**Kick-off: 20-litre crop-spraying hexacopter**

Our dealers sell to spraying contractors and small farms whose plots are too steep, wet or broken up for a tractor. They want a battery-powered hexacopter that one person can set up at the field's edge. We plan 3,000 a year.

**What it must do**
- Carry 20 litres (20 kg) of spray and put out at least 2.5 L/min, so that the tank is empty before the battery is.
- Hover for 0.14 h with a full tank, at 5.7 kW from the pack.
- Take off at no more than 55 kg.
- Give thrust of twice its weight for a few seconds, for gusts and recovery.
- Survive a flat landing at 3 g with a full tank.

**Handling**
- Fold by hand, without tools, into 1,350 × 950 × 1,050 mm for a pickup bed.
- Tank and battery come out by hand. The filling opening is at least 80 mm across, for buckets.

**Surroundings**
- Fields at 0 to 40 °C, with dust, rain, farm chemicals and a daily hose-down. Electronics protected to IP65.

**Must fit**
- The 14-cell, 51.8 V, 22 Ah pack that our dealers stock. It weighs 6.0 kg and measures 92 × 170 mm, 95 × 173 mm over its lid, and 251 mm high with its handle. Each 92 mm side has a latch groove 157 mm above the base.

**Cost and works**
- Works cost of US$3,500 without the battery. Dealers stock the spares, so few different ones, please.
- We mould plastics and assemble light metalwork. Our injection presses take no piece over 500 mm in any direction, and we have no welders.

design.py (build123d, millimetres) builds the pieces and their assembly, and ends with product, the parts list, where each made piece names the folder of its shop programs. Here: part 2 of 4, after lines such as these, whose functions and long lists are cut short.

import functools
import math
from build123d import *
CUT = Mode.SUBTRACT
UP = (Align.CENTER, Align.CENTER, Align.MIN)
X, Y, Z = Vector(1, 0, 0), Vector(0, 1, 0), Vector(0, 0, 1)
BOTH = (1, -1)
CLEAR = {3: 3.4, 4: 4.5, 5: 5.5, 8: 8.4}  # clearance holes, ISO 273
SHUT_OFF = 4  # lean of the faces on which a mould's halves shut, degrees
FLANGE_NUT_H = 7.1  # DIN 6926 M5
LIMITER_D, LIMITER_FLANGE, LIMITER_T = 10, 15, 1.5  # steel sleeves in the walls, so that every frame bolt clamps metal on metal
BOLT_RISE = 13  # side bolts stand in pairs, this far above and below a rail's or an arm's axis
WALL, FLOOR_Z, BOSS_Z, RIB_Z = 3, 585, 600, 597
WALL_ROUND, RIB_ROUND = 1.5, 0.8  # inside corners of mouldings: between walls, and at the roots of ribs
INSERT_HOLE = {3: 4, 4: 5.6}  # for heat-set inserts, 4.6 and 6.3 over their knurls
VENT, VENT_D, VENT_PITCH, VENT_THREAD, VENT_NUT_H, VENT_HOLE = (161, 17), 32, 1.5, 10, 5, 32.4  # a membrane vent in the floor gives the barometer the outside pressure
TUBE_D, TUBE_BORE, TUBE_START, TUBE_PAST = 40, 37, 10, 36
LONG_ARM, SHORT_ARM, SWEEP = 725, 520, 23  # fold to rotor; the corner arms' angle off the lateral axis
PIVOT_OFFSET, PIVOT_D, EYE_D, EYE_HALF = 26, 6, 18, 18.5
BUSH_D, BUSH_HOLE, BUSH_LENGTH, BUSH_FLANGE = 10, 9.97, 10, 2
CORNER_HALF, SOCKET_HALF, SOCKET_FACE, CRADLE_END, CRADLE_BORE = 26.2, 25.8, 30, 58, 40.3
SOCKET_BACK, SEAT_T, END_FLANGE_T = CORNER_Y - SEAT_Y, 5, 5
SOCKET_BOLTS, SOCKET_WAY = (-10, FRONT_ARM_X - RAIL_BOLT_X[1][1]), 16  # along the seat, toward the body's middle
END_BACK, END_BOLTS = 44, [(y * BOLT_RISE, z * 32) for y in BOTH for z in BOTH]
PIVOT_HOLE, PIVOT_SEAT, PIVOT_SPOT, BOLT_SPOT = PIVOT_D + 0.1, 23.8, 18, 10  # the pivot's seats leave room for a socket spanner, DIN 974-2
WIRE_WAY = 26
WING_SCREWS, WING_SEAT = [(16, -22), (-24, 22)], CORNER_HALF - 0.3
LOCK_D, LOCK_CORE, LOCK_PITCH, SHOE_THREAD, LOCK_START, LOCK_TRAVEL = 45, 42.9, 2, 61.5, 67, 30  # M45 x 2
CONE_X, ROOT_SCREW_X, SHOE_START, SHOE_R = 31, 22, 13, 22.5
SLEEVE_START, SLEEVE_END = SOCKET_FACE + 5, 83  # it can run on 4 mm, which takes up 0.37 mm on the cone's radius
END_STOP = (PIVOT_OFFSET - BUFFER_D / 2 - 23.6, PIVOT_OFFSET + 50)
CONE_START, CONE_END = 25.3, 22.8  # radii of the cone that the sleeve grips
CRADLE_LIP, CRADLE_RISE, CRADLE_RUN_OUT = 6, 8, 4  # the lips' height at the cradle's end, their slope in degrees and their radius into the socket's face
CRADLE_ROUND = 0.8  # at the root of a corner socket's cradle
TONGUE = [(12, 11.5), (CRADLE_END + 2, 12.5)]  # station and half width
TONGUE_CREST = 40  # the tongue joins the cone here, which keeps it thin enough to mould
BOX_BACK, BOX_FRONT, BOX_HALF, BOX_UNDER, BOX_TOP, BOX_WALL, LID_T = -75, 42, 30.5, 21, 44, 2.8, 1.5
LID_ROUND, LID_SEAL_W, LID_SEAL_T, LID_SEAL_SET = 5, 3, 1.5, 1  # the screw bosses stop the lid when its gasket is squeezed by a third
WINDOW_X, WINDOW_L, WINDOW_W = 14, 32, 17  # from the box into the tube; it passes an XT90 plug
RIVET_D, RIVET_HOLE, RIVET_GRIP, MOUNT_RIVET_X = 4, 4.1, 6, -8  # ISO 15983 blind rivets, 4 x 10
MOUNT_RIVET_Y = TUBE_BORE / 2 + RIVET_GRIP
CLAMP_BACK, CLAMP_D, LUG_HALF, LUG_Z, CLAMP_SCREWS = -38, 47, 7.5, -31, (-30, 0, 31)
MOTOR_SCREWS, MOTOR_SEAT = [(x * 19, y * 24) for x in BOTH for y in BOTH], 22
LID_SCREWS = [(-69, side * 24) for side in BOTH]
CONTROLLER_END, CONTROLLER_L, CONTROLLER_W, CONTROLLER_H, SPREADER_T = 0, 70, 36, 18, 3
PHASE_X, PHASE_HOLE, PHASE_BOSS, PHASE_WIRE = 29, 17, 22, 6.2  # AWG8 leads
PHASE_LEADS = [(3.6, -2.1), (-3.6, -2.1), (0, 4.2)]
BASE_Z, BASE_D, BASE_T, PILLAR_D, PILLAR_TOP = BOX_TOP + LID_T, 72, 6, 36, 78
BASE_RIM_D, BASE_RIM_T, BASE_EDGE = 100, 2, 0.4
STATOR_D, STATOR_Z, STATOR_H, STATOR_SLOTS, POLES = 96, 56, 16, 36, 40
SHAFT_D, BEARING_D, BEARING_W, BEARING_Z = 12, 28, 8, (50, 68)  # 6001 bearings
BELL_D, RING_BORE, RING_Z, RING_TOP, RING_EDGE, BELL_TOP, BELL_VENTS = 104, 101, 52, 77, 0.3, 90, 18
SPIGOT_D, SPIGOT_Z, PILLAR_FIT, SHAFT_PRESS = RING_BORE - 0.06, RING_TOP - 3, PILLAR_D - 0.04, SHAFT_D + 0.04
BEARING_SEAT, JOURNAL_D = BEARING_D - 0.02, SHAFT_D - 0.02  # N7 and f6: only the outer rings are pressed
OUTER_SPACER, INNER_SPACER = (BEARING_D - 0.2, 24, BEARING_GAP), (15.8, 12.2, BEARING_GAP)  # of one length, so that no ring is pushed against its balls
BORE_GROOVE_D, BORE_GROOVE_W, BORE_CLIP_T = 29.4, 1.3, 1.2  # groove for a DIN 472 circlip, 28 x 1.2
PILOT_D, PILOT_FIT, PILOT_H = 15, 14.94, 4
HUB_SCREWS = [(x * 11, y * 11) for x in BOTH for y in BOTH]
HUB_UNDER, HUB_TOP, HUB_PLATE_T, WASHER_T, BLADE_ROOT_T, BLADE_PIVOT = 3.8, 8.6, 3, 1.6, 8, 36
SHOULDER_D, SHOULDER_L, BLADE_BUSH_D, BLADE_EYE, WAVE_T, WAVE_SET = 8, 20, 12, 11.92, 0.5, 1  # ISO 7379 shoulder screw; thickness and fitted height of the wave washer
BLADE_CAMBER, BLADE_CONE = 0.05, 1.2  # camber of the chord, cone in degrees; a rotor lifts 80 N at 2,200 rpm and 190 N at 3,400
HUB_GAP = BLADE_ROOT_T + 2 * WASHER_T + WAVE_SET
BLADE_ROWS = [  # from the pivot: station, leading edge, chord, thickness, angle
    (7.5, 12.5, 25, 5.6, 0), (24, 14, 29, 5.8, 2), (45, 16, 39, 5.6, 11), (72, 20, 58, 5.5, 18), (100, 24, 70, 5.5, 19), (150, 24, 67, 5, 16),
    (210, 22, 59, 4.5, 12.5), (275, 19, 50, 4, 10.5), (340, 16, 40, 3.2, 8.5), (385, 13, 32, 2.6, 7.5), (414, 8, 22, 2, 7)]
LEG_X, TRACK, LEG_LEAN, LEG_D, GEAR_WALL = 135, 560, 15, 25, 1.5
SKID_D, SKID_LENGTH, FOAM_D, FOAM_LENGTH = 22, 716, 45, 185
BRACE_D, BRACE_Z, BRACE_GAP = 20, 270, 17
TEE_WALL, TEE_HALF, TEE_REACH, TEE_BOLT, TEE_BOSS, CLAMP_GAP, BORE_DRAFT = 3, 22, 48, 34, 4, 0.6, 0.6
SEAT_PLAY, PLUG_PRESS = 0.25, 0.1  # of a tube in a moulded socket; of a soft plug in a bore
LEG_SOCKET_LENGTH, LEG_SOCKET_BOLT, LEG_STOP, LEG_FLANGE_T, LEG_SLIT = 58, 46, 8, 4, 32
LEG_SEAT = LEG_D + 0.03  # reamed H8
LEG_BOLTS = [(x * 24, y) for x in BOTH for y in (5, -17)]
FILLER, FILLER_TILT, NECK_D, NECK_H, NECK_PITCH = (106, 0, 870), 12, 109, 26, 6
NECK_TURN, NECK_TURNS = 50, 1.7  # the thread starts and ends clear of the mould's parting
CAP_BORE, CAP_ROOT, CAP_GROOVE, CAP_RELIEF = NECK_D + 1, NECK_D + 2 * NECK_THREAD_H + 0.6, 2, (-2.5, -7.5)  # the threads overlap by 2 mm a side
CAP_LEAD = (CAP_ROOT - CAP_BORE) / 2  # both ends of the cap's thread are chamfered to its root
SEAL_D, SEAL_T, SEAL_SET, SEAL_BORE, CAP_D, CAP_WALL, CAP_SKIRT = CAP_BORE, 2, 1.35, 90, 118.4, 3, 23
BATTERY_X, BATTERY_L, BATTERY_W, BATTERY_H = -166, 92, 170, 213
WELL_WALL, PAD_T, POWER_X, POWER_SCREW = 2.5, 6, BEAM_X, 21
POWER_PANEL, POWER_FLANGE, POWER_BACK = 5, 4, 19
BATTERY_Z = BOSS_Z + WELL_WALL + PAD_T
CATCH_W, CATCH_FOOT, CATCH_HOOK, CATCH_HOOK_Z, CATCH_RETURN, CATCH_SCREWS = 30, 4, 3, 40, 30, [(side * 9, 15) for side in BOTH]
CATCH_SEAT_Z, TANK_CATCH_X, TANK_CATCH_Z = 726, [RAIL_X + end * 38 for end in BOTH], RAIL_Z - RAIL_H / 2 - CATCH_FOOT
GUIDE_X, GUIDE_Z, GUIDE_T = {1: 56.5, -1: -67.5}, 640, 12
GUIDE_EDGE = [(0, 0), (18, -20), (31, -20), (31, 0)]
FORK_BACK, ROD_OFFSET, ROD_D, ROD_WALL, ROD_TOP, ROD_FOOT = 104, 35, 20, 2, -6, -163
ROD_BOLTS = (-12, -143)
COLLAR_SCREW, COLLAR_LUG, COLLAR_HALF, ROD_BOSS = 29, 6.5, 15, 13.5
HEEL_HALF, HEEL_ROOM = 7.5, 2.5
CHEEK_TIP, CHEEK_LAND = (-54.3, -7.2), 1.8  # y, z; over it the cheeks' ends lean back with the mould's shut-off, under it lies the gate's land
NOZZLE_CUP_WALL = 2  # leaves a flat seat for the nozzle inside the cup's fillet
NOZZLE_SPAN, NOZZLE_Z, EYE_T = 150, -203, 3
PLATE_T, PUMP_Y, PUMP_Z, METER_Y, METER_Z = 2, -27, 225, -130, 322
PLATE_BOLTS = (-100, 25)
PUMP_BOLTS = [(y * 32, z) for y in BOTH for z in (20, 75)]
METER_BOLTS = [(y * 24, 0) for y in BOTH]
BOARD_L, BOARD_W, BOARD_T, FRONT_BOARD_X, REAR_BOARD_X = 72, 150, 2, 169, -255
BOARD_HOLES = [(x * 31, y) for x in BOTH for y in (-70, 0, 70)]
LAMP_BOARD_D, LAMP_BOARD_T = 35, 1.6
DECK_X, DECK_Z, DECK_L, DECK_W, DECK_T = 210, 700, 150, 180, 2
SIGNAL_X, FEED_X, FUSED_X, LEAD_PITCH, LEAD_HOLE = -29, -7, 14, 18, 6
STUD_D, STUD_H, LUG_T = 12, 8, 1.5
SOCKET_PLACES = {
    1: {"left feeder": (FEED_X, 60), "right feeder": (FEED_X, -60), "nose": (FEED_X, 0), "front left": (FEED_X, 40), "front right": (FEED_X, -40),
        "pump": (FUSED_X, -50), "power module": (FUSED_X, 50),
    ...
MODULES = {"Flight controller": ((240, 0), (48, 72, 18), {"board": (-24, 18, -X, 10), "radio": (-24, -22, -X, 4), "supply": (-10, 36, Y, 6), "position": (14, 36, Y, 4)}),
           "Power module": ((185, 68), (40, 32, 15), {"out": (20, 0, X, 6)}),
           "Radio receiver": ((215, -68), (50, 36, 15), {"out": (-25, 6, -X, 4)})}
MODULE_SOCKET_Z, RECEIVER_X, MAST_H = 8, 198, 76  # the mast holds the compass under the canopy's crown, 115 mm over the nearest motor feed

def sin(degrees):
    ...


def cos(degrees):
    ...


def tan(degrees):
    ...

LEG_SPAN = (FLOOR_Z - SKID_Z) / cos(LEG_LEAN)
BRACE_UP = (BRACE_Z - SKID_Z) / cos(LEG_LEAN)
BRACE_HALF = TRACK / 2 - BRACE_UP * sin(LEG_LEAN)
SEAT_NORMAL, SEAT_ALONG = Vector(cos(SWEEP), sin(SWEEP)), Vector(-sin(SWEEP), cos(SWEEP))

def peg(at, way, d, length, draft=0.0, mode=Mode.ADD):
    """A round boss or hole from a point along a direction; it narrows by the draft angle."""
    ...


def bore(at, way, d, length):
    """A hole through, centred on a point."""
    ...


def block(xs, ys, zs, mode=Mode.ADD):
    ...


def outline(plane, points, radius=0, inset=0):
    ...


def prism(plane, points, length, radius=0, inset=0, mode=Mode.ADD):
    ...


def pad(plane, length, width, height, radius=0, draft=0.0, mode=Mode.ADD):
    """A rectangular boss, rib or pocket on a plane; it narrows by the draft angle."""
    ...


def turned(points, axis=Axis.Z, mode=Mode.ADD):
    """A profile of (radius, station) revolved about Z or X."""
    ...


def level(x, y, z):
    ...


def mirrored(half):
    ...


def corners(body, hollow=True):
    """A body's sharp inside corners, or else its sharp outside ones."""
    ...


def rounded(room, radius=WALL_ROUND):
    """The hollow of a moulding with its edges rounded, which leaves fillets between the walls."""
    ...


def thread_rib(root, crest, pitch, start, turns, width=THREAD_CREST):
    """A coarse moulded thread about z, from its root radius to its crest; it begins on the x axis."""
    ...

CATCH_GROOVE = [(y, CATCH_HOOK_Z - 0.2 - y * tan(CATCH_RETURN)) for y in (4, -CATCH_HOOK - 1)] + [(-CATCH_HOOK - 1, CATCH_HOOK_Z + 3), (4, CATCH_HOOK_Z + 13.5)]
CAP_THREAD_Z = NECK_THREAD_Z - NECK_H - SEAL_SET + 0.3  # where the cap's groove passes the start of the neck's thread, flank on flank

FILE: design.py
def make_filler_cap(moulded=False):
    """z = 0 is the face that presses the seal."""
    neck, outer = CAP_BORE / 2, CAP_D / 2
    relief = [] if moulded else [(neck - 0.27, CAP_RELIEF[0]), *[(CAP_ROOT / 2, z) for z in CAP_RELIEF], (neck, CAP_RELIEF[1] - CAP_LEAD)]
    with BuildPart() as piece:
        turned([(6, 0), (neck - 0.3, 0), *relief, (neck, CAP_LEAD - CAP_SKIRT), (neck + CAP_LEAD, -CAP_SKIRT), (outer + 0.3, -CAP_SKIRT), (outer, CAP_WALL + 1), (outer - 1, CAP_WALL + 2),
                (outer - 3, CAP_WALL + 2), (outer - 4, CAP_WALL), (17, CAP_WALL), (16.5, CAP_WALL + 2), (15, CAP_WALL + 2), (14.5, CAP_WALL), (6, CAP_WALL)])
        if not moulded:  # too deep to strip off a core, the thread is cut and runs out in a relief
            for turn in (-1, -0.15, 0.7, 1.55):
                groove = thread_rib(neck - 0.4, CAP_ROOT / 2 - 0.1, NECK_PITCH, CAP_THREAD_Z + turn * NECK_PITCH, 0.85, CAP_GROOVE)
                add(Rot(0, 0, NECK_TURN + 360 * turn) * groove, mode=CUT)
        for angle in range(15, 360, 30):  # grip ribs
            peg(((outer + 0.8) * cos(angle), (outer + 0.8) * sin(angle), -CAP_SKIRT + 1), Z, 4.4, CAP_SKIRT + 1, draft=1)
        for angle in range(45, 360, 90):  # spokes
            pad(Plane((36 * cos(angle), 36 * sin(angle), CAP_WALL - 0.5), x_dir=(cos(angle), sin(angle), 0)), 40, 4, 2, draft=5)
    return piece.part


def ring(outside, inside, height, edge=0.0):
    with BuildPart() as piece:
        Cylinder(outside / 2, height, align=UP)
        Cylinder(inside / 2, height, align=UP, mode=CUT)
        if edge:
            chamfer(piece.edges().filter_by(GeomType.CIRCLE), edge)
    return piece.part


def make_tank_guide():
    """Sits on a rail in a corner of the bay, and centres the tank by the chamfer of its foot."""
    with BuildPart() as piece:
        prism(Plane.XY, GUIDE_EDGE, GUIDE_T, radius=2)
    return piece.part


def make_cap_seal():
    return ring(SEAL_D, SEAL_BORE, SEAL_T)


# Landing gear

def tube(d, wall, start, end, holes=(), hole_d=CLEAR[4]):
    """A tube along z, with cross holes for M4 bolts as (station, direction)."""
    with BuildPart() as piece:
        with BuildSketch(Plane.XY.offset(start)):
            Circle(d / 2)
            Circle(d / 2 - wall, mode=CUT)
        extrude(amount=end - start)
        for z, way in holes:
            bore((0, 0, z), way, hole_d, d + 2)
    return piece.part


LEG_TUBE = (LEG_D, GEAR_WALL, SKID_D / 2, LEG_SPAN - LEG_STOP, [(TEE_BOLT, Y), (BRACE_UP, X), (LEG_SPAN - LEG_SOCKET_BOLT, Y)])
SKID_TUBE = (SKID_D, GEAR_WALL, -SKID_LENGTH / 2, SKID_LENGTH / 2, [(-LEG_X, Y), (LEG_X, Y)])
REAR_BRACE_TUBE = (BRACE_D, GEAR_WALL, BRACE_GAP - BRACE_HALF, BRACE_HALF - BRACE_GAP, [(side * (BRACE_HALF - TEE_BOLT), X) for side in BOTH])
FRONT_BRACE_TUBE = (*REAR_BRACE_TUBE[:4], REAR_BRACE_TUBE[4] + [(y, X) for y in PLATE_BOLTS])
ROD_TUBE = (ROD_D, ROD_WALL, ROD_FOOT + WALL_ROUND, ROD_TOP, list(zip(ROD_BOLTS, (X, Y))), 4.1)  # ends above the fillet of its seat
FOAM_TUBE = (FOAM_D, (FOAM_D - SKID_D + 1) / 2, 0, FOAM_LENGTH)


def make_leg():
    return tube(*LEG_TUBE)


def make_skid():
    return tube(*SKID_TUBE)


def make_front_brace():
    return tube(*FRONT_BRACE_TUBE)


def make_rear_brace():
    return tube(*REAR_BRACE_TUBE)


def make_skid_sleeve():
    return tube(*FOAM_TUBE)


def tube_seat(start, way, d, draft):
    """The room for a tube, from a station outward along its axis."""
    with BuildPart() as room:
        peg(way * start, way, d + (SEAT_PLAY if draft else 0.05), 90, draft=-draft)
    return room.part


def tee(run_d, branch_d, lean):
    """A tube passes through along x; another ends in the branch, which leans from z toward x. A bolt along y crosses each."""
    way = Vector(sin(lean), 0, cos(lean))
    with BuildPart() as piece:
        peg(X * -TEE_HALF, X, run_d + 2 * TEE_WALL + 0.4, 2 * TEE_HALF)
        chamfer(piece.edges().filter_by(GeomType.CIRCLE), 0.8)
        peg(way * 5, way, branch_d + 2 * TEE_WALL + 0.4, TEE_REACH - 5)
        peg(way * 5, -way, branch_d + 2 * TEE_WALL + 0.4, 6, draft=30)
        for side in BOTH:
            peg(Y * side * (run_d / 2 + TEE_BOSS), Y * -side, 9, TEE_BOSS, draft=-3)
            peg(way * TEE_BOLT + Y * side * (branch_d / 2 + TEE_BOSS), Y * -side, 9, TEE_BOSS, draft=-3)
        add([tube_seat(-TEE_HALF - 1, X, run_d, 0), tube_seat(7, way, branch_d, 0)], mode=CUT)
        peg(way * (TEE_REACH - 0.8), way, branch_d + 0.4, 1, draft=-45, mode=CUT)
        bore((0, 0, 0), Y, CLEAR[4], 40)
        bore(way * TEE_BOLT, Y, CLEAR[4], 40)
    return piece.part


def tee_half(run_d, branch_d, lean, side):
    """The halves of a tee stand apart, so that their bolts clamp both tubes."""
    way = Vector(sin(lean), 0, cos(lean))
    with BuildPart() as piece:
        add(tee(run_d, branch_d, lean))
        split(bisect_by=Plane(Y * side * CLAMP_GAP / 2, z_dir=Y * side))
        for end, reach in ((X, TEE_HALF), (-X, TEE_HALF), (way, TEE_REACH - 0.8)):
            split(bisect_by=Plane(end * reach, z_dir=-end - Y * side * tan(1)))
    return piece.part


SKID_TEE, BRACE_TEE = (SKID_D, LEG_D, 0), (LEG_D, BRACE_D, LEG_LEAN)


def make_skid_tee():
    return tee_half(*SKID_TEE, 1)


def make_left_brace_clamp():
    return tee_half(*BRACE_TEE, 1)


def make_right_brace_clamp():
    return tee_half(*BRACE_TEE, -1)


LEG_WAY, LEG_ACROSS = Vector(0, sin(LEG_LEAN), -cos(LEG_LEAN)), Vector(0, cos(LEG_LEAN), sin(LEG_LEAN))


def make_leg_socket(drilled=True):
    """Its flange lies under the housing's floor at z = 0; the leg leans out toward +y. Its bore is reamed parallel, and the cross bolt draws its slit shut."""
    mouth = Plane(LEG_WAY * LEG_SOCKET_LENGTH, x_dir=X, z_dir=-LEG_WAY)
    with BuildPart() as piece:
        pad(Plane(LEG_WAY * 14 - LEG_ACROSS * 3, x_dir=X, z_dir=-LEG_WAY), 60, 41, 28, 6, -1)
        block((-40, 40), (-40, 40), (-LEG_FLANGE_T, -40), CUT)
        peg(mouth.origin, mouth.z_dir, LEG_D + 6, 70, draft=-0.6)
        pad(mouth, 9, LEG_D + 2 * TEE_BOSS - 0.4, 70, draft=-0.55)  # flats for the cross bolt
        loft([outline(mouth.offset(rise), [(-x, -y), (x, -y), (x, y), (-x, y)]) for rise, x, y in ((LEG_SLIT, 15, 2), (60, 21, 2.5))])  # gussets
        block((-40, 40), (-40, 40), (0, 40), CUT)
        pad(mouth, 40, 2.4, LEG_SLIT, draft=0.6, mode=CUT)
        peg(mouth.origin, mouth.z_dir, LEG_D - 0.2, LEG_SOCKET_LENGTH - LEG_STOP, draft=BORE_DRAFT, mode=CUT)
        peg(LEG_WAY * LEG_STOP, -LEG_WAY, LEG_D - 3, 20, draft=-12, mode=CUT)
        bore(LEG_WAY * LEG_SOCKET_BOLT, LEG_ACROSS, CLEAR[4], 40)
        if drilled:
            peg(LEG_WAY * LEG_STOP, LEG_WAY, LEG_SEAT, LEG_SOCKET_LENGTH, mode=CUT)
            peg(LEG_WAY * LEG_STOP, -LEG_WAY, LEG_D - 0.5, 2, draft=59, mode=CUT)
            for x, y in LEG_BOLTS:
                bore((x, y, 0), Z, CLEAR[4], 2 * LEG_FLANGE_T)
    return piece.part


# Arm folds: x runs out along the arm, the pivot lies along z, and the arm folds toward +y

def channel(plane, radius, reach, lean, length, mode=Mode.ADD):
    """A U section about the arm's axis, open toward the fold; its flanks spread by an angle."""
    with BuildSketch(plane) as section:
        with BuildLine():
            ThreePointArc((0, radius), (-radius, 0), (0, -radius))
            Polyline((0, -radius), (reach, -radius - reach * tan(lean)), (reach, radius + reach * tan(lean)), (0, radius))
        make_face()
    extrude(section.sketch, length, dir=X, mode=mode)


def cradle(start):
    """The tapered half shell in which the open arm lies, and the seats of the pivot bolt."""
    lip = [(x, CRADLE_LIP + (CRADLE_END - x) * tan(CRADLE_RISE)) for x in (SOCKET_FACE, SLEEVE_END)]
    turned([(0, SOCKET_FACE - 2), (CONE_START, SOCKET_FACE - 2), (CONE_START, CONE_X), (CONE_END, CRADLE_END), (0, CRADLE_END)], Axis.X)
    prism(Plane.XY.offset(-30), [*lip, (SLEEVE_END, 40), (SOCKET_FACE, 40)], 60, CRADLE_RUN_OUT, mode=CUT)
    channel(Plane((start, 0, 0), x_dir=(-sin(1.5), cos(1.5), 0), z_dir=(cos(1.5), sin(1.5), 0)), CRADLE_BORE / 2, 95, 1.3, 120, CUT)
    for side in BOTH:
        peg((0, PIVOT_OFFSET, side * PIVOT_SEAT), Z * side, PIVOT_SPOT, 3, mode=CUT)


def seat_point(along, out=0.0):
    return SEAT_NORMAL * (out - SOCKET_BACK) + SEAT_ALONG * along


def corner_socket_room(grow=0.0):
    """The hollow of the shoulder, in which the root and the wires swing."""
    back = -30 - grow
    with BuildPart() as room:
        prism(Plane.YZ.offset(-70), [(y, side * (CRADLE_BORE / 2 + grow + y * tan(1.3))) for y, side in ((back, 1), (back, -1), (60, -1), (60, 1))], 110)
        split(bisect_by=Plane(seat_point(0, SEAT_T - grow), z_dir=SEAT_NORMAL))
        split(bisect_by=Plane((SOCKET_FACE - 4 + grow, 0, 0), z_dir=(-1, tan(2), 0)))
    return room.part


def make_corner_socket(cast=False):
    plan = [tuple(seat_point(-22))[:2], (SOCKET_FACE - 0.6, -33), (SOCKET_FACE, 0), (SOCKET_FACE - 0.6, 34), tuple(seat_point(64))[:2]]
    with BuildPart() as piece:
        prism(Plane.XY.offset(-30), plan, 60)
        prism(Plane.YZ.offset(-70), mirrored([(y, CORNER_HALF - abs(y) * tan(1)) for y in (-50, 0, 50)]), 110, mode=Mode.INTERSECT)
        add(corner_socket_room(), mode=CUT)
        prism(Plane.XY.offset(-21), [(4, -31), (11, -31), (10, -4), (5, -4)], 42)  # saddle under the root's collar
        with BuildSketch(Plane.XZ) as root_fillet:
            with Locations((SOCKET_FACE + CRADLE_ROUND, CONE_START + CRADLE_ROUND)):
                Rectangle(CRADLE_ROUND + 1, CRADLE_ROUND + 1, align=Align.MAX)
                Circle(CRADLE_ROUND, mode=CUT)
        revolve(root_fillet.sketch, Axis.X)
        cradle(0)
        if not cast:
            bore((0, PIVOT_OFFSET, 0), Z, PIVOT_HOLE, 60)
            bore(seat_point(SOCKET_WAY), SEAT_NORMAL, WIRE_WAY, 2 * SEAT_T + 1)
            for side in BOTH:
                for along in SOCKET_BOLTS:
                    bore(seat_point(along) + Z * side * BOLT_RISE, SEAT_NORMAL, CLEAR[5], 2 * SEAT_T + 1)
                for x, y in WING_SCREWS:
                    bore((x, y, side * 23), Z, 3, 10)
    return piece.part


def make_end_socket(cast=False):
    neck = END_FLANGE_T - END_BACK
    cheek = [(-END_BACK, -30), (SOCKET_FACE - 0.6, -30), (SOCKET_FACE, 0), (SOCKET_FACE - 0.4, 14), (12, 36), (1, 80), (-2, 85), (-12.5, 85), (-15.5, 80), (-28, 22), (-END_BACK, 22)]
    with BuildPart() as piece:
        channel(Plane.YZ.offset(neck - 1), SOCKET_HALF, 86, -1, 80)
        prism(Plane.XY.offset(-30), cheek, 60, mode=Mode.INTERSECT)
        with BuildPart():
            prism(Plane.YZ.offset(-END_BACK), mirrored([(-26, 34), (-20, 39.5), (0, 40), (20, 39.5), (26, 34)]), END_FLANGE_T + 1)
            for side in BOTH:
                split(bisect_by=Plane((neck + 0.6, 0, 0), z_dir=(-1, -side * tan(1.2), 0)))
        cradle(neck)
        peg((-9, -2, 0), X, 37.6, 13, mode=CUT)  # room for the root's heel as it swings
        for y, z in END_BOLTS:
            peg((neck, y, z), X, BOLT_SPOT, 1, mode=CUT)
        if not cast:
            bore((0, PIVOT_OFFSET, 0), Z, PIVOT_HOLE, 60)
            bore((*END_STOP, 0), Z, CLEAR[8], 60)
            bore((-END_BACK, 0, 0), X, WIRE_WAY, 2 * END_FLANGE_T + 2)
            for y, z in END_BOLTS:
                bore((-END_BACK, y, z), X, CLEAR[5], 2 * END_FLANGE_T + 1)
    return piece.part


def make_arm_root(cast=False):
    plug = TUBE_BORE / 2 - 0.1  # bond line
    with BuildPart() as piece:
        turned([(0, -4), (TUBE_D / 2, -4), (TUBE_D / 2, TUBE_START), (plug, TUBE_START), (plug, 69), (plug - 0.8, 70), (0, 70)], Axis.X)
        for side in BOTH:
            peg((0, PIVOT_OFFSET, 0), Z * side, EYE_D, EYE_HALF, draft=1.5)
            pad(Plane((1.5, 17, 0), x_dir=X, z_dir=Z * side), 7, 16, 16.5, draft=1.5)
        peg((-4, 0, 0), X, 27.5, 74, draft=-1.2, mode=CUT)
        if cast:
            for side in BOTH:
                peg((0, PIVOT_OFFSET, side * EYE_HALF), Z * -side, BUSH_D - 0.6, EYE_HALF, draft=2.3, mode=CUT)
        else:
            bore((0, PIVOT_OFFSET, 0), Z, BUSH_HOLE, 40)
            peg((ROOT_SCREW_X, 0, 0), Y, 4, 20, mode=CUT)
    return piece.part


def cone_radius(x):
    return CONE_START + (CONE_END - CONE_START) * (x - CONE_X) / (CRADLE_END - CONE_X)


def make_lock_shoe():
    """A threaded collar on the tube. Its tongue fills the cradle's open side, so that the sleeve's cone presses the tube home."""
    seat = TUBE_D / 2 + 0.15  # bond line
    with BuildPart() as piece:
        turned([(seat, SHOE_START), (SHOE_R, SHOE_START), (SHOE_R, 27), (cone_radius(TONGUE_CREST), TONGUE_CREST), (CONE_END, CRADLE_END),
                (LOCK_D / 2 - 1, CRADLE_END + 1), (seat, CRADLE_END + 1)], Axis.X)
        prism(Plane.XZ.offset(-30), mirrored(TONGUE), 20, mode=Mode.INTERSECT)
        turned([(seat, CRADLE_END + 1), (LOCK_D / 2 - 1, CRADLE_END + 1), (LOCK_D / 2, CRADLE_END + 2), (LOCK_D / 2, SLEEVE_END - 1), (LOCK_D / 2 - 1, SLEEVE_END),
                (seat + 0.23, SLEEVE_END)], Axis.X)
        peg((ROOT_SCREW_X, 0, 0), Y, CLEAR[4], 30, mode=CUT)
    return piece.part


def make_lock_sleeve(moulded=False):
    mouth, throat = (LOCK_CORE / 2, LOCK_CORE / 2 + 0.2) if moulded else (LOCK_D / 2, LOCK_D / 2)
    with BuildPart() as piece:
        turned([(0, SLEEVE_START), (27.3, SLEEVE_START), (26.2, SLEEVE_END - 18), (24.8, SLEEVE_END - 1), (24, SLEEVE_END), (0, SLEEVE_END)], Axis.X)
        for angle in range(10, 360, 20):  # grip ribs
            peg((SLEEVE_START, 26.4 * cos(angle), 26.4 * sin(angle)), X, 3.4, 26, draft=1)
        turned([(0, SLEEVE_START), (cone_radius(SLEEVE_START), SLEEVE_START), (CONE_END, CRADLE_END), (CONE_END - 0.1, LOCK_START),
                (throat, LOCK_START), (mouth, SLEEVE_END), (0, SLEEVE_END)], Axis.X, CUT)
    return piece.part


def arm_tube(reach, screw_way):
    """Roll-wrapped carbon tube, ordered ground to 40 h9 and cut to length, with its holes and the window for the wires made in one set-up."""
    with BuildPart() as piece:
        turned([(r, x) for r, x in ((TUBE_BORE / 2, TUBE_START), (TUBE_D / 2, TUBE_START), (TUBE_D / 2, reach + TUBE_PAST), (TUBE_BORE / 2, reach + TUBE_PAST))], Axis.X)
        bore((ROOT_SCREW_X, 0, 0), screw_way, CLEAR[4], 50)
        bore((reach + MOUNT_RIVET_X, 0, 0), Y, RIVET_HOLE, 50)
        pad(level(reach + WINDOW_X, 0, 10), WINDOW_L, WINDOW_W, 15, 4, mode=CUT)
    return piece.part


def make_long_tube():
    return arm_tube(LONG_ARM, Y)


def make_short_tube():
    return arm_tube(SHORT_ARM, Z)


# Drives

BOX_MIDDLE, BOX_LENGTH = (BOX_BACK + BOX_FRONT) / 2, BOX_FRONT - BOX_BACK
CLAMP_SLIT = [(-1.6, -15), (-2.6, -40), (2.6, -40), (1.6, -15)]


def wire_window():
    """The way from the controller's box into the tube"""
    with BuildPart() as room:
        pad(Plane((WINDOW_X, 0, 26), x_dir=X, z_dir=-Z), WINDOW_L + 1, WINDOW_W + 1, 14, 4, 3)
    return room.part


def cored_bore(side):
    """One half of the mount's bore as cast, from its middle outward."""
    with BuildPart() as core:
        peg(X * side * BOX_FRONT, X * -side, TUBE_D - 0.6, BOX_FRONT, draft=1.5)
    return core.part


def inside_lid_gasket(z):
    pad(level(BOX_MIDDLE, 0, z), BOX_LENGTH - 2 * LID_SEAL_W, 2 * (BOX_HALF - LID_SEAL_W), 2, LID_ROUND - 1, mode=CUT)

def make_motor_mount(cast=False):
    """The controller's box on three clamp bands; two rivets set it upright on the tube. As cast, its bore is tapered and its screw holes are solid."""
    with BuildPart() as piece:
        peg((CLAMP_BACK, 0, 0), X, CLAMP_D, BOX_FRONT - CLAMP_BACK)
        block((CLAMP_BACK, BOX_FRONT), (-13, 13), (15, BOX_UNDER + 2))
        prism(Plane.YZ.offset(CLAMP_BACK), [(-LUG_HALF, -20), (-LUG_HALF, -39), (0, -39.4), (LUG_HALF, -39), (LUG_HALF, -20)], 2 * -CLAMP_BACK)
        for x, half in ((CLAMP_BACK - 4, 4.1), (MOTOR_SCREWS[0][0], 3.8), (-MOTOR_SCREWS[0][0], 3.8)):  # gaps between the bands
            prism(Plane.XY.offset(-40), mirrored([(x - half, 0), (x - half - 0.7, 26), (x + half + 0.7, 26), (x + half, 0)]), 70, mode=CUT)
        with BuildPart():
            prism(level(0, 0, BOX_UNDER), mirrored([(BOX_BACK - 0.6, 0), (BOX_BACK, BOX_HALF - 3), (BOX_BACK + 3, BOX_HALF), (BOX_FRONT - 3, BOX_HALF), (BOX_FRONT, BOX_HALF - 3)]), BOX_TOP - BOX_UNDER)
            for side in BOTH:
                split(bisect_by=Plane((0, 0, BOX_UNDER), z_dir=(0, -side * tan(1.2), 1)))
        pad(Plane((BOX_MIDDLE, 0, BOX_TOP), x_dir=X, z_dir=-Z), BOX_LENGTH - 2 * BOX_WALL, 2 * (BOX_HALF - BOX_WALL), 19.5, 4, 2.2, CUT)
        for (x, y), d in [(at, 8.5) for at in MOTOR_SCREWS] + [(at, 8) for at in LID_SCREWS]:
            peg((x, y, BOX_TOP), -Z, d, 20, draft=-2)
        with BuildPart(mode=CUT):  # rebate for the lid's gasket
            pad(level(BOX_MIDDLE, 0, BOX_TOP - LID_SEAL_SET), BOX_LENGTH + 4, 2 * BOX_HALF + 4, 2)
            inside_lid_gasket(BOX_TOP - LID_SEAL_SET)
        for side in BOTH:
            peg((MOUNT_RIVET_X, side * MOUNT_RIVET_Y, 0), Y * -side, 10, 3, draft=-5)
        add(wire_window(), mode=CUT)
        prism(Plane.YZ.offset(CLAMP_BACK), CLAMP_SLIT, 90, mode=CUT)
        for x, y in MOTOR_SCREWS:
            peg((x, y, MOTOR_SEAT), -Z, 7.4, 2, draft=-5, mode=CUT)
        if cast:
            for side in BOTH:
                add(cored_bore(side), mode=CUT)
        else:
            peg((BOX_FRONT, 0, 0), -X, TUBE_D, 84, mode=CUT)
            bore((MOUNT_RIVET_X, 0, 0), Y, RIVET_HOLE, 2 * MOUNT_RIVET_Y)
            for x, y in MOTOR_SCREWS:
                peg((x, y, BOX_TOP), -Z, CLEAR[4], 23, mode=CUT)
            for x, y in LID_SCREWS:
                peg((x, y, BOX_TOP), -Z, 3, 9, mode=CUT)
                peg((x, y, BOX_TOP), -Z, 2.5, 11, mode=CUT)
            for x in CLAMP_SCREWS:
                peg((x, 0, LUG_Z), Y, CLEAR[4], 10, mode=CUT)
                peg((x, 0, LUG_Z), -Y, 4, 10, mode=CUT)
    return piece.part


LID_HOLES = [(x, y, CLEAR[4]) for x, y in MOTOR_SCREWS] + [(x, y, CLEAR[3]) for x, y in LID_SCREWS] + [(PHASE_X, 0, PHASE_HOLE)]


def make_mount_lid():
    with BuildPart() as piece:
        pad(level(BOX_MIDDLE, 0, 0), BOX_LENGTH, 2 * BOX_HALF, LID_T, LID_ROUND)
        for x, y, d in LID_HOLES:
            bore((x, y, 0), Z, d, 4)
    return piece.part


def make_lid_gasket():
    with BuildPart() as piece:
        pad(level(BOX_MIDDLE, 0, 0), BOX_LENGTH, 2 * BOX_HALF, LID_SEAL_T, LID_ROUND)
        inside_lid_gasket(0)
    return piece.part


def make_motor_base(cast=False):
    """The stator sits on its pillar; the lip over the bearings takes the lift."""
    stock, seat, pillar, lip = 0.4 * cast, BEARING_SEAT / 2, PILLAR_FIT / 2, BEARING_Z[1] + BEARING_W
    with BuildPart() as piece:
        turned([(seat + 0.5 - 2 * stock, BASE_Z - stock), (BASE_RIM_D / 2, BASE_Z - stock), (BASE_RIM_D / 2 - 0.1, BASE_Z + BASE_RIM_T), (BASE_D / 2, BASE_Z + BASE_RIM_T),
                (BASE_D / 2 - 0.25, BASE_Z + BASE_T), (pillar + 2.2, BASE_Z + BASE_T), (pillar + 2, STATOR_Z + stock),
                (pillar + 2 * stock, STATOR_Z + stock), (pillar + stock, PILLAR_TOP - 0.5), (pillar + stock - 0.5, PILLAR_TOP), (seat - 2.2, PILLAR_TOP), (seat - 2, lip - stock),
                (seat - 3.3 * stock, lip - stock), (seat - stock, BASE_Z + 0.5)])
        peg((PHASE_X, 0, BASE_Z + BASE_T), -Z, PHASE_BOSS, BASE_T - BASE_RIM_T, draft=-3)  # wall round the phase seal
        if not cast:
            chamfer(piece.faces().sort_by(Axis.Z)[0].outer_wire().edges(), BASE_EDGE)
            for x, y in MOTOR_SCREWS:
                peg((x, y, BASE_Z), Z, 4, BASE_T, mode=CUT)
            peg((PHASE_X, 0, BASE_Z), Z, PHASE_HOLE, BASE_T, mode=CUT)
            peg((0, 0, BEARING_Z[0]), -Z, BORE_GROOVE_D, BORE_GROOVE_W, mode=CUT)
    return piece.part


def make_bearing_spacer():
    return ring(*OUTER_SPACER)


def make_inner_spacer():
    return ring(*INNER_SPACER)


def make_rotor_ring():
    return ring(BELL_D, RING_BORE, RING_TOP - RING_Z, RING_EDGE)


SHAFT_END, GROOVE_D, GROOVE_W = BASE_Z + 1.5, 11.5, 1.1  # groove for a DIN 471 circlip, 12 x 1
HUB_FOOT = BEARING_Z[1] + BEARING_W


def make_motor_shaft():
    """Its head pilots the propeller and takes the lift; the bell is pressed on under it"""
    r, press, groove = JOURNAL_D / 2, SHAFT_PRESS / 2, BEARING_Z[0]
    with BuildPart() as piece:
        turned([(0, SHAFT_END), (r - 0.5, SHAFT_END), (r, SHAFT_END + 0.5), (r, groove - GROOVE_W), (GROOVE_D / 2, groove - GROOVE_W), (GROOVE_D / 2, groove), (r, groove),
                (r, HUB_FOOT + 0.5), (press, HUB_FOOT + 1.5), (press, BELL_TOP), (PILOT_FIT / 2, BELL_TOP), (PILOT_FIT / 2, BELL_TOP + PILOT_H - 0.5),
                (PILOT_D / 2 - 0.5, BELL_TOP + PILOT_H), (0, BELL_TOP + PILOT_H)])
    return piece.part


def make_motor_bell(cast=False):
    """The rotor's top. Its rim stands on the steel ring with teeth, whose gaps are the cooling slots."""
    # With shaft, ring and magnets it is balanced to ISO 21940 G6.3 by epoxy putty inside the rim
    stock, rim, spigot, vent_top = 0.5 * cast, BELL_D / 2, SPIGOT_D / 2, RING_TOP + 4
    with BuildPart() as piece:
        turned([(SHAFT_D / 2 - stock, HUB_FOOT - stock), (8.3, HUB_FOOT - stock), (9, BELL_TOP - 3.5), (22, BELL_TOP - 3.5), (47.3, vent_top + 0.5), (48, SPIGOT_Z),
                (spigot + stock, SPIGOT_Z), (spigot + 1.3 * stock, RING_TOP - stock), (rim, RING_TOP - stock), (rim + 0.2, vent_top), (rim, vent_top + 2.5), (rim - 1.5, vent_top + 3.5),
                (23, BELL_TOP - 1), (22 - stock, BELL_TOP + stock), (SHAFT_D / 2 + 0.5 - 3.5 * stock, BELL_TOP + stock), (SHAFT_D / 2 - 2.4 * stock, BELL_TOP - 0.5)])
        for k in range(BELL_VENTS):
            way = Vector(cos(k * 360 / BELL_VENTS), sin(k * 360 / BELL_VENTS))
            prism(Plane(way * 45, x_dir=Z.cross(way), z_dir=way), [(-6, RING_TOP - 4), (6, RING_TOP - 4), (5.4, vent_top), (-5.4, vent_top)], 10, mode=CUT)
        for x, y in HUB_SCREWS:
            peg((x, y, BELL_TOP - 8), Z, 7.5, 5, draft=-4)
            if not cast:
                peg((x, y, BELL_TOP), -Z, 4, 8, mode=CUT)
    return piece.part


HUB_BORES = [(0, PILOT_D), (BLADE_PIVOT, SHOULDER_D), (-BLADE_PIVOT, SHOULDER_D)]


def make_propeller_hub(cast=False):
    """The bar stands on a pilot ring and four feet, with the blade bolts' heads shut in under it."""
    top = HUB_TOP + HUB_GAP
    with BuildPart() as piece:
        with BuildSketch(Plane.XY.offset(HUB_UNDER)):
            SlotCenterToCenter(2 * BLADE_PIVOT, 26)
            Circle(22)
        extrude(amount=HUB_TOP - HUB_UNDER, taper=2)
        peg((0, 0, HUB_UNDER), -Z, 25, HUB_UNDER, draft=3)
        for x, y in HUB_SCREWS:
            peg((x, y, HUB_UNDER), -Z, 10, HUB_UNDER, draft=3)
            peg((x, y, HUB_TOP), Z, 9, HUB_GAP, draft=2)
            peg((x, y, 0), Z, 4 if cast else CLEAR[4], top, draft=2.2 * cast, mode=CUT)
        for x, d in HUB_BORES:
            peg((x, 0, 0), Z, d - cast, HUB_TOP, draft=4 * cast, mode=CUT)
    return piece.part


HUB_PLATE_EDGE = mirrored([(-46, 10), (-24, 10), (-17, 17.5), (17, 17.5), (24, 10), (46, 10)])
HUB_PLATE_HOLES = [(x, y, CLEAR[4]) for x, y in HUB_SCREWS] + [(0, 0, 12)]


def make_hub_plate():
    with BuildPart() as piece:
        prism(Plane.XY, HUB_PLATE_EDGE, HUB_PLATE_T, radius=8)
        for x, y, d in HUB_PLATE_HOLES + [(side * BLADE_PIVOT, 0, SHOULDER_D) for side in BOTH]:
            bore((x, y, 0), Z, d, 8)
    return piece.part


def blade_point(row, hand, along, face):
    """A point of a blade's section: along runs from the leading edge (0) to the trailing edge (1); face is 1 above, -1 below, 0 on the camber line."""
    station, lead, chord, thickness, angle = row
    body = 0.4 + (thickness / 2 - 0.4) * 2.6 * math.sqrt(along) * (1 - along)
    u, v = lead - along * chord, 4 * BLADE_CAMBER * chord * along * (1 - along) * min(angle / 6, 1) + face * body
    return Vector(station, hand * (u * cos(angle) - v * sin(angle)), u * sin(angle) + v * cos(angle) + (station - BLADE_ROWS[0][0]) * tan(BLADE_CONE))


BLADE_POINTS = (0, 0.04, 0.15, 0.35, 0.6, 0.82, 1)


def blade_foil(hand):
    """Points along x from its pivot; hand 1 turns anticlockwise, seen from above."""
    sections = []
    for row in BLADE_ROWS:
        upper, lower = ([blade_point(row, hand, along, face) for along in BLADE_POINTS] for face in BOTH)
        faces = [Edge.make_spline(points, parameters=BLADE_POINTS) for points in (upper, lower)]
        sections.append(Face(Wire([faces[0], Edge.make_line(upper[-1], lower[-1]), faces[1], Edge.make_line(lower[0], upper[0])])))
    with BuildPart() as foil:
        loft(sections)
    return foil.part


def blade(hand):
    """Blades are sorted into pairs of like moment, and each propeller is balanced on a mandrel"""
    with BuildPart() as piece:
        add(blade_foil(hand))
        turned(mirrored([(BLADE_EYE / 2, BLADE_ROOT_T / 2), (8.5, BLADE_ROOT_T / 2), (8.8, 3), (14.8, 3), (15, 0)]))
        split(bisect_by=Plane.YZ.offset(-14.7))  # land for the gate
    return piece.part


def make_blade_ccw():
    return blade(1)


def make_blade_cw():
    return blade(-1)


def make_lamp_lens():
    """Closes the arm's end; z = 0 lies on the mount."""
    spigot = TUBE_D / 2 - 0.1
    with BuildPart() as piece:
        turned([(17.7, -5), (spigot - 0.1, -5), (spigot, 0), (20.8, 0), (20, 14), (17.5, 19.5), (10, 22), (0, 22.5), (0, 20), (9.5, 19.5), (15, 17.5), (16.4, 13), (16.7, 0), (17.6, 0)])
        fillet([edge for edge in corners(piece) if edge.center().Z > 1], 2 * WALL_ROUND)  # inside the dome
    return piece.part


# Spray gear

def make_fork_clamp():
    """A slit collar on the arm. The drop rod swings out between its cheeks, so that the arms can cross as they fold"""
    back, roof = ROD_D / 2 - ROD_OFFSET, ROD_BOLTS[0] + ROD_D / 2
    brow = CHEEK_TIP[0] + (roof + 3.5 - CHEEK_TIP[1]) * tan(SHUT_OFF)
    cheek = [(-15, 16), (-42, roof + 3.5), (brow, roof + 3.5), CHEEK_TIP, (CHEEK_TIP[0], CHEEK_TIP[1] - CHEEK_LAND),
             (-43, -34), (back + 4.5, -34), (back + 5, -17), (-14, -17)]
    with BuildPart() as piece:
        prism(Plane.YZ.offset(-COLLAR_HALF), cheek, 2 * COLLAR_HALF)
        pad(Plane((0, back - 20.1, roof), x_dir=X, z_dir=-Z), ROD_D - 0.1, 40, 40, draft=-0.5, mode=CUT)
        pad(level(0, back - 9.1, roof), ROD_D - 0.1, 18, 20, draft=-0.5, mode=CUT)
        pad(level(0, -ROD_OFFSET, roof + 3.5), ROD_D, 50, 30, draft=-1, mode=CUT)
        peg((-COLLAR_HALF, 0, 0), X, TUBE_D + 7, 2 * COLLAR_HALF)
        block((-9, 9), (21, COLLAR_SCREW + 6), (-COLLAR_LUG, COLLAR_LUG))
        bore((0, 0, 0), X, TUBE_D, 40)
        block((-20, 20), (15, 40), (-1.5, 1.5), CUT)
        bore((0, COLLAR_SCREW, 0), Z, CLEAR[4], 14)
        bore((0, -ROD_OFFSET, ROD_BOLTS[0]), X, 4.1, 40)
        prism(Plane.YZ.offset(-20), [(back + HEEL_ROOM, -8), (back + 3.7, -8), (back + 7, -14.5), (back + HEEL_ROOM, -14.5)], 40, mode=CUT)  # cores out the cheeks' root
        pad(level(0, back, ROD_BOLTS[0] - HEEL_HALF), 2 * HEEL_HALF, 2 * HEEL_ROOM, 40, draft=-0.55, mode=CUT)  # the rod's top swings in here
        for side in BOTH:  # ribs along the cheeks' lower edges
            pad(Plane((side * (COLLAR_HALF - 1), back - 6.5, -32), x_dir=Y, z_dir=X * side), 22, 4, 5.5, draft=2)
    return piece.part


def make_drop_rod():
    return tube(*ROD_TUBE)


def yoke_body(inset=0.0, drop=0.0):
    """Both sloping arms and their nozzle cups, open below; drop carries them on past the lower edge."""
    with BuildPart() as body:
        for side in BOTH:
            ends = [outline(Plane.YZ.offset(x), [(-8 + inset, top - inset), (8 - inset, top - inset), (9 - inset, top - 40), (-9 + inset, top - 40)])
                    for x, top in ((0, ROD_FOOT - 1), (side * NOZZLE_SPAN, NOZZLE_Z - 1))]
            loft(ends)
            peg((side * NOZZLE_SPAN, 0, NOZZLE_Z + EYE_T - inset), -Z, 23 - 2 * min(inset, NOZZLE_CUP_WALL), 40, draft=-1)
        if inset:
            peg((0, 0, ROD_FOOT - inset), -Z, ROD_D + 7 - 2 * inset, 40, draft=-1)
        else:
            peg((0, 0, ROD_FOOT + 34), -Z, ROD_D + 6.2, 70, draft=-0.6)
            pad(Plane((0, 0, ROD_FOOT + 34), x_dir=X, z_dir=-Z), 9, 2 * ROD_BOSS - 0.3, 70, draft=-0.55)  # flats for the cross bolt
        prism(Plane.XZ.offset(-20), [(-200, NOZZLE_Z - 23 - drop), (0, ROD_FOOT - 22 - drop), (200, NOZZLE_Z - 23 - drop), (200, -300), (-200, -300)], 40, mode=CUT)
    return body.part


def make_nozzle_yoke():
    with BuildPart() as piece:
        add(yoke_body())
        fillet([edge for edge in corners(piece) if ROD_D / 4 + 1 < abs(edge.center().X) < ROD_D], WALL_ROUND)  # the arms' roots
        add(yoke_body(EYE_T, 2), mode=CUT)
        fillet([edge for edge in corners(piece) if edge in piece.edges(Select.LAST)], WALL_ROUND)
        add(rounded(tube_seat(ROD_FOOT, Z, ROD_D, BORE_DRAFT)), mode=CUT)
        bore((0, 0, ROD_BOLTS[1]), Y, CLEAR[4], 40)
        for side in BOTH:
            bore((side * NOZZLE_SPAN, 0, NOZZLE_Z), Z, 10, 10)
    return piece.part


PLATE_EDGE = [(38, 232), (38, 312), (-85, 312), (-98, 334), (-164, 334), (-164, 305), (-108, 255), (-78, 232)]  # y, z
PLATE_HOLES = [(y, BRACE_Z) for y in PLATE_BOLTS] + [(PUMP_Y + y, PUMP_Z + z) for y, z in PUMP_BOLTS] + [(METER_Y + y, METER_Z + z) for y, z in METER_BOLTS]


def make_pump_plate():
    with BuildPart() as piece:
        prism(Plane.XY, PLATE_EDGE, PLATE_T, radius=6)
        for x, y in PLATE_HOLES:
            bore((x, y, 0), Z, CLEAR[4], 6)
    return piece.part


# Bare circuit boards

def make_front_board():
    with BuildPart() as piece:
        pad(Plane.XY, BOARD_L, BOARD_W, BOARD_T)
        for x, y in BOARD_HOLES:
            bore((x, y, 0), Z, 3.2, 6)
    return piece.part


def make_rear_board():
    x, y = SOCKET_PLACES[-1]["battery"]
    with BuildPart() as piece:
        add(make_front_board())
        for side in BOTH:
            bore((x, y + side * LEAD_PITCH / 2, 0), Z, LEAD_HOLE, 6)
    return piece.part


def make_lamp_board():
    with BuildPart() as piece:
        Cylinder(LAMP_BOARD_D / 2, LAMP_BOARD_T, align=UP)
    return piece.part


# Standard parts

def key_socket(across, top, depth):
    with BuildSketch(Plane.XY.offset(top)) as socket:
        RegularPolygon(across / 2, 6, major_radius=False)
    extrude(socket.sketch, -depth, mode=CUT)


def hexagon(across, start, height):
    with BuildSketch(Plane.XY.offset(start)) as flats:
        RegularPolygon(across / 2, 6, major_radius=False)
    extrude(flats.sketch, height)


def shank(d, length):
    return [(0, -length), (0.38 * d, -length), (d / 2, 0.12 * d - length), (d / 2, 0)]


def make_cap_screw(d, length):
    head, key = {3: (5.5, 2.5), 4: (7, 3), 5: (8.5, 4), 6: (10, 5), 8: (13, 6)}[d]  # ISO 4762
    with BuildPart() as piece:
        turned(shank(d, length) + [(head / 2, 0), (head / 2, 0.9 * d), (head / 2 - 0.1 * d, d), (0, d)])
        key_socket(key, d, 0.55 * d)
    return piece.part


def make_button_screw(d, length):
    head, key = {3: (5.7, 2), 4: (7.6, 2.5), 5: (9.5, 3), 6: (10.5, 4)}[d]  # ISO 7380
    with BuildPart() as piece:
        turned(shank(d, length) + [(head / 2, 0), (head / 2, 0.08 * d), (0.45 * head, 0.22 * d), (0.62 * key, 0.55 * d), (0, 0.55 * d)])
        key_socket(key, 0.55 * d, 0.33 * d)
    return piece.part


SHOULDER_NECK, SHOULDER_THREAD = 2.6, 11


def make_shoulder_screw():
    """ISO 7379, 8 x 20 with an M6 thread; z = 0 is the face under its head."""
    r, neck, tip = SHOULDER_D / 2 - 0.015, -SHOULDER_L - SHOULDER_NECK, -SHOULDER_L - SHOULDER_THREAD
    with BuildPart() as piece:
        turned([(0, tip), (2.4, tip), (3, tip + 0.6), (3, neck), (2.3, neck), (2.3, -SHOULDER_L), (r, -SHOULDER_L), (r, 0), (6.5, 0), (6.5, 5), (6, 5.5), (0, 5.5)])
        key_socket(4, 5.5, 3.3)
    return piece.part


def make_wave_washer():
    """DIN 137 A, bowed as it lies fitted; it stands 1.7 high when free"""
    outside, bow = 16, WAVE_SET - WAVE_T
    radius = outside ** 2 / (8 * bow) + bow / 2
    with BuildPart() as piece:
        with BuildSketch(Plane.XZ), Locations((0, bow - radius)):
            Circle(radius + WAVE_T)
            Circle(radius, mode=CUT)
        extrude(amount=outside, both=True)
        Cylinder(outside / 2, 4 * WAVE_SET, mode=Mode.INTERSECT)
        bore((0, 0, 0), Z, CLEAR[8], 4 * WAVE_SET)
    return piece.part


def make_blind_rivet():
    """Drawn as set, with the mandrel's head in it."""
    r = RIVET_D / 2
    with BuildPart() as piece:
        turned([(0, 1.7), (1.8, 1.6), (4.2, 0.6), (4.2, 0), (r, 0), (r, -RIVET_GRIP), (2.9, -RIVET_GRIP - 0.3), (2.9, -RIVET_GRIP - 2), (r, -RIVET_GRIP - 4),
                (1.2, -RIVET_GRIP - 5.5), (0, -RIVET_GRIP - 5.5)])
    return piece.part


def make_tapping_screw(d, length):
    with BuildPart() as piece:
        turned([(0, -length), (0.1 * d, -length), (d / 2, 0.8 * d - length), (d / 2, 0), (0.95 * d, 0), (0.95 * d, 0.48 * d), (0.63 * d, 0.83 * d), (0, 0.83 * d)])
        for across in ((0.9 * d, 0.2 * d), (0.2 * d, 0.9 * d)):
            pad(level(0, 0, 0.38 * d), *across, d, mode=CUT)
    return piece.part


def make_lock_nut(d):
    across, body, height = {4: (7, 3.2, 5), 6: (10, 5.2, 7), 8: (13, 6.8, 9.2)}[d]  # ISO 10511
    with BuildPart() as piece:
        hexagon(across, 0, body)
        peg((0, 0, body), Z, 0.94 * across, height - body, draft=18)
        bore((0, 0, 0), Z, d, 2 * height)
    return piece.part


def make_flange_nut():
    with BuildPart() as piece:  # DIN 6926 M5
        hexagon(8, 0, 5)
        peg((0, 0, 5), Z, 7.6, FLANGE_NUT_H - 5)
        turned([(0, 0), (5.9, 0), (5.9, 1), (3.9, 1.8), (0, 1.8)])
        bore((0, 0, 0), Z, 5, 2 * FLANGE_NUT_H)
    return piece.part


def make_insert(d, length):
    """Drawn at the size of its hole, without the knurls that melt into the wall"""
    with BuildPart() as piece:
        turned([(d / 2, 0), (d / 2, -length), (INSERT_HOLE[d] / 2, -length), (INSERT_HOLE[d] / 2, 0)])
    return piece.part


def make_limiter(length, flanged=False):
    with BuildPart() as piece:
        peg((0, 0, 0), -Z, LIMITER_D + 0.08, length)
        if flanged:
            peg((0, 0, 0), Z, LIMITER_FLANGE, LIMITER_T)
        bore((0, 0, 0), Z, CLEAR[5], 4 * length)
    return piece.part


def make_power_stud():
    """Its pin is soldered through the board"""
    with BuildPart() as piece:
        hexagon(STUD_D - 1, 0, STUD_H)
        peg((0, 0, 0), -Z, LEAD_HOLE - 0.2, BOARD_T + 1)
        peg((0, 0, STUD_H), Z, 5, 11)
    return piece.part


def make_deck_post():
    with BuildPart() as piece:
        hexagon(7, 0, DECK_Z - BOSS_Z)
        peg((0, 0, 0), -Z, 4, 7)
        peg((0, 0, DECK_Z - BOSS_Z), -Z, 4, 10, mode=CUT)
    return piece.part


def make_pivot_bush():
    with BuildPart() as piece:
        turned([(PIVOT_D / 2 + 0.02, BUSH_FLANGE), (7, BUSH_FLANGE), (7, 0), (BUSH_D / 2, 0), (BUSH_D / 2, BUSH_FLANGE - BUSH_LENGTH), (PIVOT_D / 2 + 0.02, BUSH_FLANGE - BUSH_LENGTH)])
    return piece.part


def make_bearing_outer():
    return ring(BEARING_D, 17.7, BEARING_W, 0.3)


def make_bearing_inner():
    return ring(17.1, SHAFT_D, BEARING_W, 0.3)


def make_circlip():
    with BuildPart() as piece:  # DIN 471 12 x 1
        peg((0, 0.4, 0), Z, 14.4, 1)
        block((-5, 5), (-8, -4), (0, 1))
        bore((0, 0, 0), Z, GROOVE_D, 4)
        block((-1.6, 1.6), (-9, 0), (0, 1), CUT)
        for side in BOTH:
            bore((side * 3.3, -6.5, 0), Z, 1.7, 4)
    return piece.part


def make_bore_circlip():
    with BuildPart() as piece:  # DIN 472 28 x 1.2
        peg((0, 0, 0), Z, BORE_GROOVE_D, BORE_CLIP_T)
        bore((0, -0.6, 0), Z, 24.8, 4)
        for side in BOTH:
            peg((side * 4.7, -11.3, 0), Z, 4.6, BORE_CLIP_T)
            bore((side * 4.7, -11, 0), Z, 2, 4)
        block((-2.7, 2.7), (-16, 0), (0, BORE_CLIP_T), CUT)
    return piece.part


def make_phase_seal():
    """Its hole squeezes it round the motor's three leads"""
    with BuildPart() as piece:
        Cylinder(PHASE_HOLE / 2 + 0.2, LID_T + BASE_T, align=UP)
        chamfer(piece.edges().filter_by(GeomType.CIRCLE), 0.4)
        for x, y in PHASE_LEADS:
            bore((x, y, 0), Z, PHASE_WIRE - 0.2, 20)
    return piece.part


def make_grommet(hole, way, panel):
    with BuildPart() as piece:
        turned([(way / 2, -2), (hole / 2 + 1.5, -2), (hole / 2 + 1.5, 0), (hole / 2, 0), (hole / 2, panel), (hole / 2 + 0.7, panel), (hole / 2 - 0.5, panel + 2), (way / 2, panel + 2)])
    return piece.part


def tube_plug(head_d, head, tube_bore, depth):
    grip = (tube_bore + PLUG_PRESS) / 2
    with BuildPart() as piece:
        turned([(0, head), (head_d / 2 - head / 3, head), (head_d / 2, 0), (grip, 0), (grip, 0.8 - depth), (grip - 0.5, -depth), (grip - 2, -depth), (grip - 2, 0), (0, 0)])
    return piece.part


def make_skid_plug():
    return tube_plug(SKID_D, 3, SKID_D - 2 * GEAR_WALL, 12)


def make_rod_plug():
    return tube_plug(ROD_D - 0.5, 1, ROD_D - 2 * ROD_WALL, 3.5)


# Units bought complete

def make_stator():
    """Laminated, wound and varnished; its leads are drawn as far as their seal"""
    with BuildPart() as piece:
        with BuildSketch(Plane.XY.offset(STATOR_Z)):
            Circle(STATOR_D / 2)
            with PolarLocations(42, STATOR_SLOTS, 180 / STATOR_SLOTS):
                Rectangle(14, 1.4, mode=CUT)
            with PolarLocations(26.5, 6, 30):
                Circle(5, mode=CUT)
            Circle(PILLAR_D / 2, mode=CUT)
        extrude(amount=STATOR_H)
        peg((0, 0, STATOR_Z), Z, PILLAR_D + 1, 1, draft=45, mode=CUT)
        with BuildSketch(Plane.XY.offset(STATOR_Z - 3)):
            with PolarLocations(40.5, STATOR_SLOTS):
                Rectangle(10, 4.4)
        extrude(amount=STATOR_H + 6)
        for x, y in PHASE_LEADS:
            peg((PHASE_X + x, y, STATOR_Z), -Z, PHASE_WIRE, STATOR_Z - BOX_TOP)
    return piece.part


def make_magnet_ring():
    """Arc magnets in their spacing cage"""
    with BuildPart() as piece:
        with BuildSketch(Plane.XY.offset(STATOR_Z)):
            Circle(RING_BORE / 2 - 0.05)
            Circle(STATOR_D / 2 + 0.5, mode=CUT)
            with PolarLocations(STATOR_D / 2, POLES):
                Rectangle(3.6, 1.2, mode=CUT)
        extrude(amount=STATOR_H)
    return piece.part


def make_motor_controller():
    """Potted, with its heat spreader against the lid"""
    middle = CONTROLLER_END - CONTROLLER_L / 2
    with BuildPart() as piece:
        pad(level(middle, 0, BOX_TOP - CONTROLLER_H), CONTROLLER_L, CONTROLLER_W, CONTROLLER_H - SPREADER_T, 2)
        pad(level(middle, 0, BOX_TOP - SPREADER_T), CONTROLLER_L - 6, CONTROLLER_W - 4, SPREADER_T, 2)
    return piece.part


def make_battery():
    with BuildPart() as piece:
        pad(Plane.XY, BATTERY_L, BATTERY_W, BATTERY_H - 22, 7)
        pad(level(0, 0, BATTERY_H - 22), BATTERY_L + 3, BATTERY_W + 3, 16, 8)
        pad(level(0, 0, BATTERY_H - 6), BATTERY_L + 3, BATTERY_W + 3, 6, 8, 35)
        for side in BOTH:
            pad(Plane((side * BATTERY_L / 2, 0, 110), x_dir=Y, z_dir=X * -side), 130, 140, 1.5, 8, 30, CUT)
            prism(Plane.YZ.offset(-CATCH_W / 2 - 2), [(side * (BATTERY_W / 2 + y), CATCH_SEAT_Z - BATTERY_Z + z) for y, z in CATCH_GROOVE], CATCH_W + 4, mode=CUT)
            for x in (-16, 16, 28):  # ribs on the lid
                pad(level(x, side * 35, BATTERY_H), 3, 60, 1.5, draft=20)
            for end in BOTH:  # the lid's screws
                peg((end * 36, side * 75, BATTERY_H), -Z, 8, 3, mode=CUT)
                peg((end * 36, side * 75, BATTERY_H - 3), Z, 5.6, 2, draft=20)
        pad(level(-28, -30, BATTERY_H), 16, 60, 2, 4, 20)  # charge gauge
        peg((-28, -48, BATTERY_H + 2), Z, 10, 1)
        prism(Plane.YZ.offset(-11), [(-72, BATTERY_H - 14), (72, BATTERY_H - 14), (56, BATTERY_H + 38), (-56, BATTERY_H + 38)], 22, 12)
        prism(Plane.YZ.offset(-11), [(-58, BATTERY_H + 1), (58, BATTERY_H + 1), (49, BATTERY_H + 28), (-49, BATTERY_H + 28)], 22, 6, mode=CUT)
    return piece.part


def make_power_socket():
    with BuildPart() as piece:
        pad(level(0, 0, -POWER_BACK), 13, 27, POWER_BACK, 2)
        pad(level(0, 0, -POWER_PANEL - POWER_FLANGE), 22, 2 * POWER_SCREW + 10, POWER_FLANGE, 4)
        pad(level(0, 0, -POWER_PANEL), 17, 31, POWER_PANEL + 10, 3)
        pad(level(0, 0, -4), 11, 25, 14, 2, mode=CUT)
        for side in BOTH:
            bore((0, side * POWER_SCREW, 0), Z, 3, 2 * POWER_BACK)
    return piece.part


def make_power_plug():
    with BuildPart() as piece:
        pad(level(0, 0, -4), 11.04, 25.04, 14, 2)
        pad(level(0, 0, 10), 16, 30, 22, 4, 3)
    return piece.part


def make_module(name):
    """An avionics case on its adhesive damping pad"""
    _, (length, width, height), sockets = MODULES[name]
    with BuildPart() as piece:
        pad(level(0, 0, 2), length, width, height - 2, 3)
        chamfer(piece.edges().group_by(Axis.Z)[-1], 1)
        pad(Plane.XY, length - 6, width - 6, 2, 2)
        for x, y, way, pins in sockets.values():
            pad(Plane((x, y, MODULE_SOCKET_Z), x_dir=Z, z_dir=-way), 4.5, 1.25 * pins + 1.6, 3.2, mode=CUT)
    return piece.part


def make_satellite_receiver():
    with BuildPart() as piece:
        turned([(0, 0), (15, 0), (15, 2), (4, 5), (4, MAST_H), (0, MAST_H)])  # its mast
        turned([(r, MAST_H + z) for r, z in ((0, 0), (26, 0), (27, 2), (27, 10), (22, 15), (0, 16))])
    return piece.part


def make_aerial():
    with BuildPart() as piece:  # SMA bulkhead thread, 1/4-36
        turned([(0, 10), (3.175, 10), (3.175, 0), (5.5, 0), (5.5, -28), (4.5, -32), (3.5, -168), (2, -171), (0, -171)])
    return piece.part


def make_aerial_nut():
    with BuildPart() as piece:
        hexagon(8, 0, 2)
        bore((0, 0, 0), Z, 6.35, 6)
    return piece.part


def make_body_vent():
    """M32 x 1.5, EN 60423. Air passes the ports in its cap and the membrane behind them."""
    with BuildPart() as piece:
        turned([(0, VENT_THREAD), (VENT_D / 2, VENT_THREAD), (VENT_D / 2, 0), (19, 0), (19, -11), (17, -13), (0, -13)])
        hexagon(40, -5, 5)
        peg((0, 0, VENT_THREAD), -Z, 26, VENT_THREAD + 11, mode=CUT)
        for turn in (0, 60, 120):
            bore((0, 0, -8), Vector(cos(turn), sin(turn)), 4, 40)
    return piece.part


def make_vent_nut():
    with BuildPart() as piece:
        hexagon(36, 0, VENT_NUT_H)
        peg((0, 0, 0), Z, VENT_D, VENT_NUT_H, mode=CUT)
    return piece.part


PORT_BORE = {8: 5, 12: 5.8}  # through the sleeve that supports the hose


def port_reach(hose):
    return 10 + 1.5 * hose


def push_in_port(at, way, hose, reach):
    """One leg of a push-in fitting, with its release collar."""
    at = Vector(at)
    peg(at, way, hose + 4, reach - 3)
    peg(at + way * (reach - 14), way, hose + 7, 10.5)
    peg(at + way * (reach - 3), way, hose + 2, 1.5)
    peg(at + way * (reach - 1.5), way, hose + 6, 1.5)
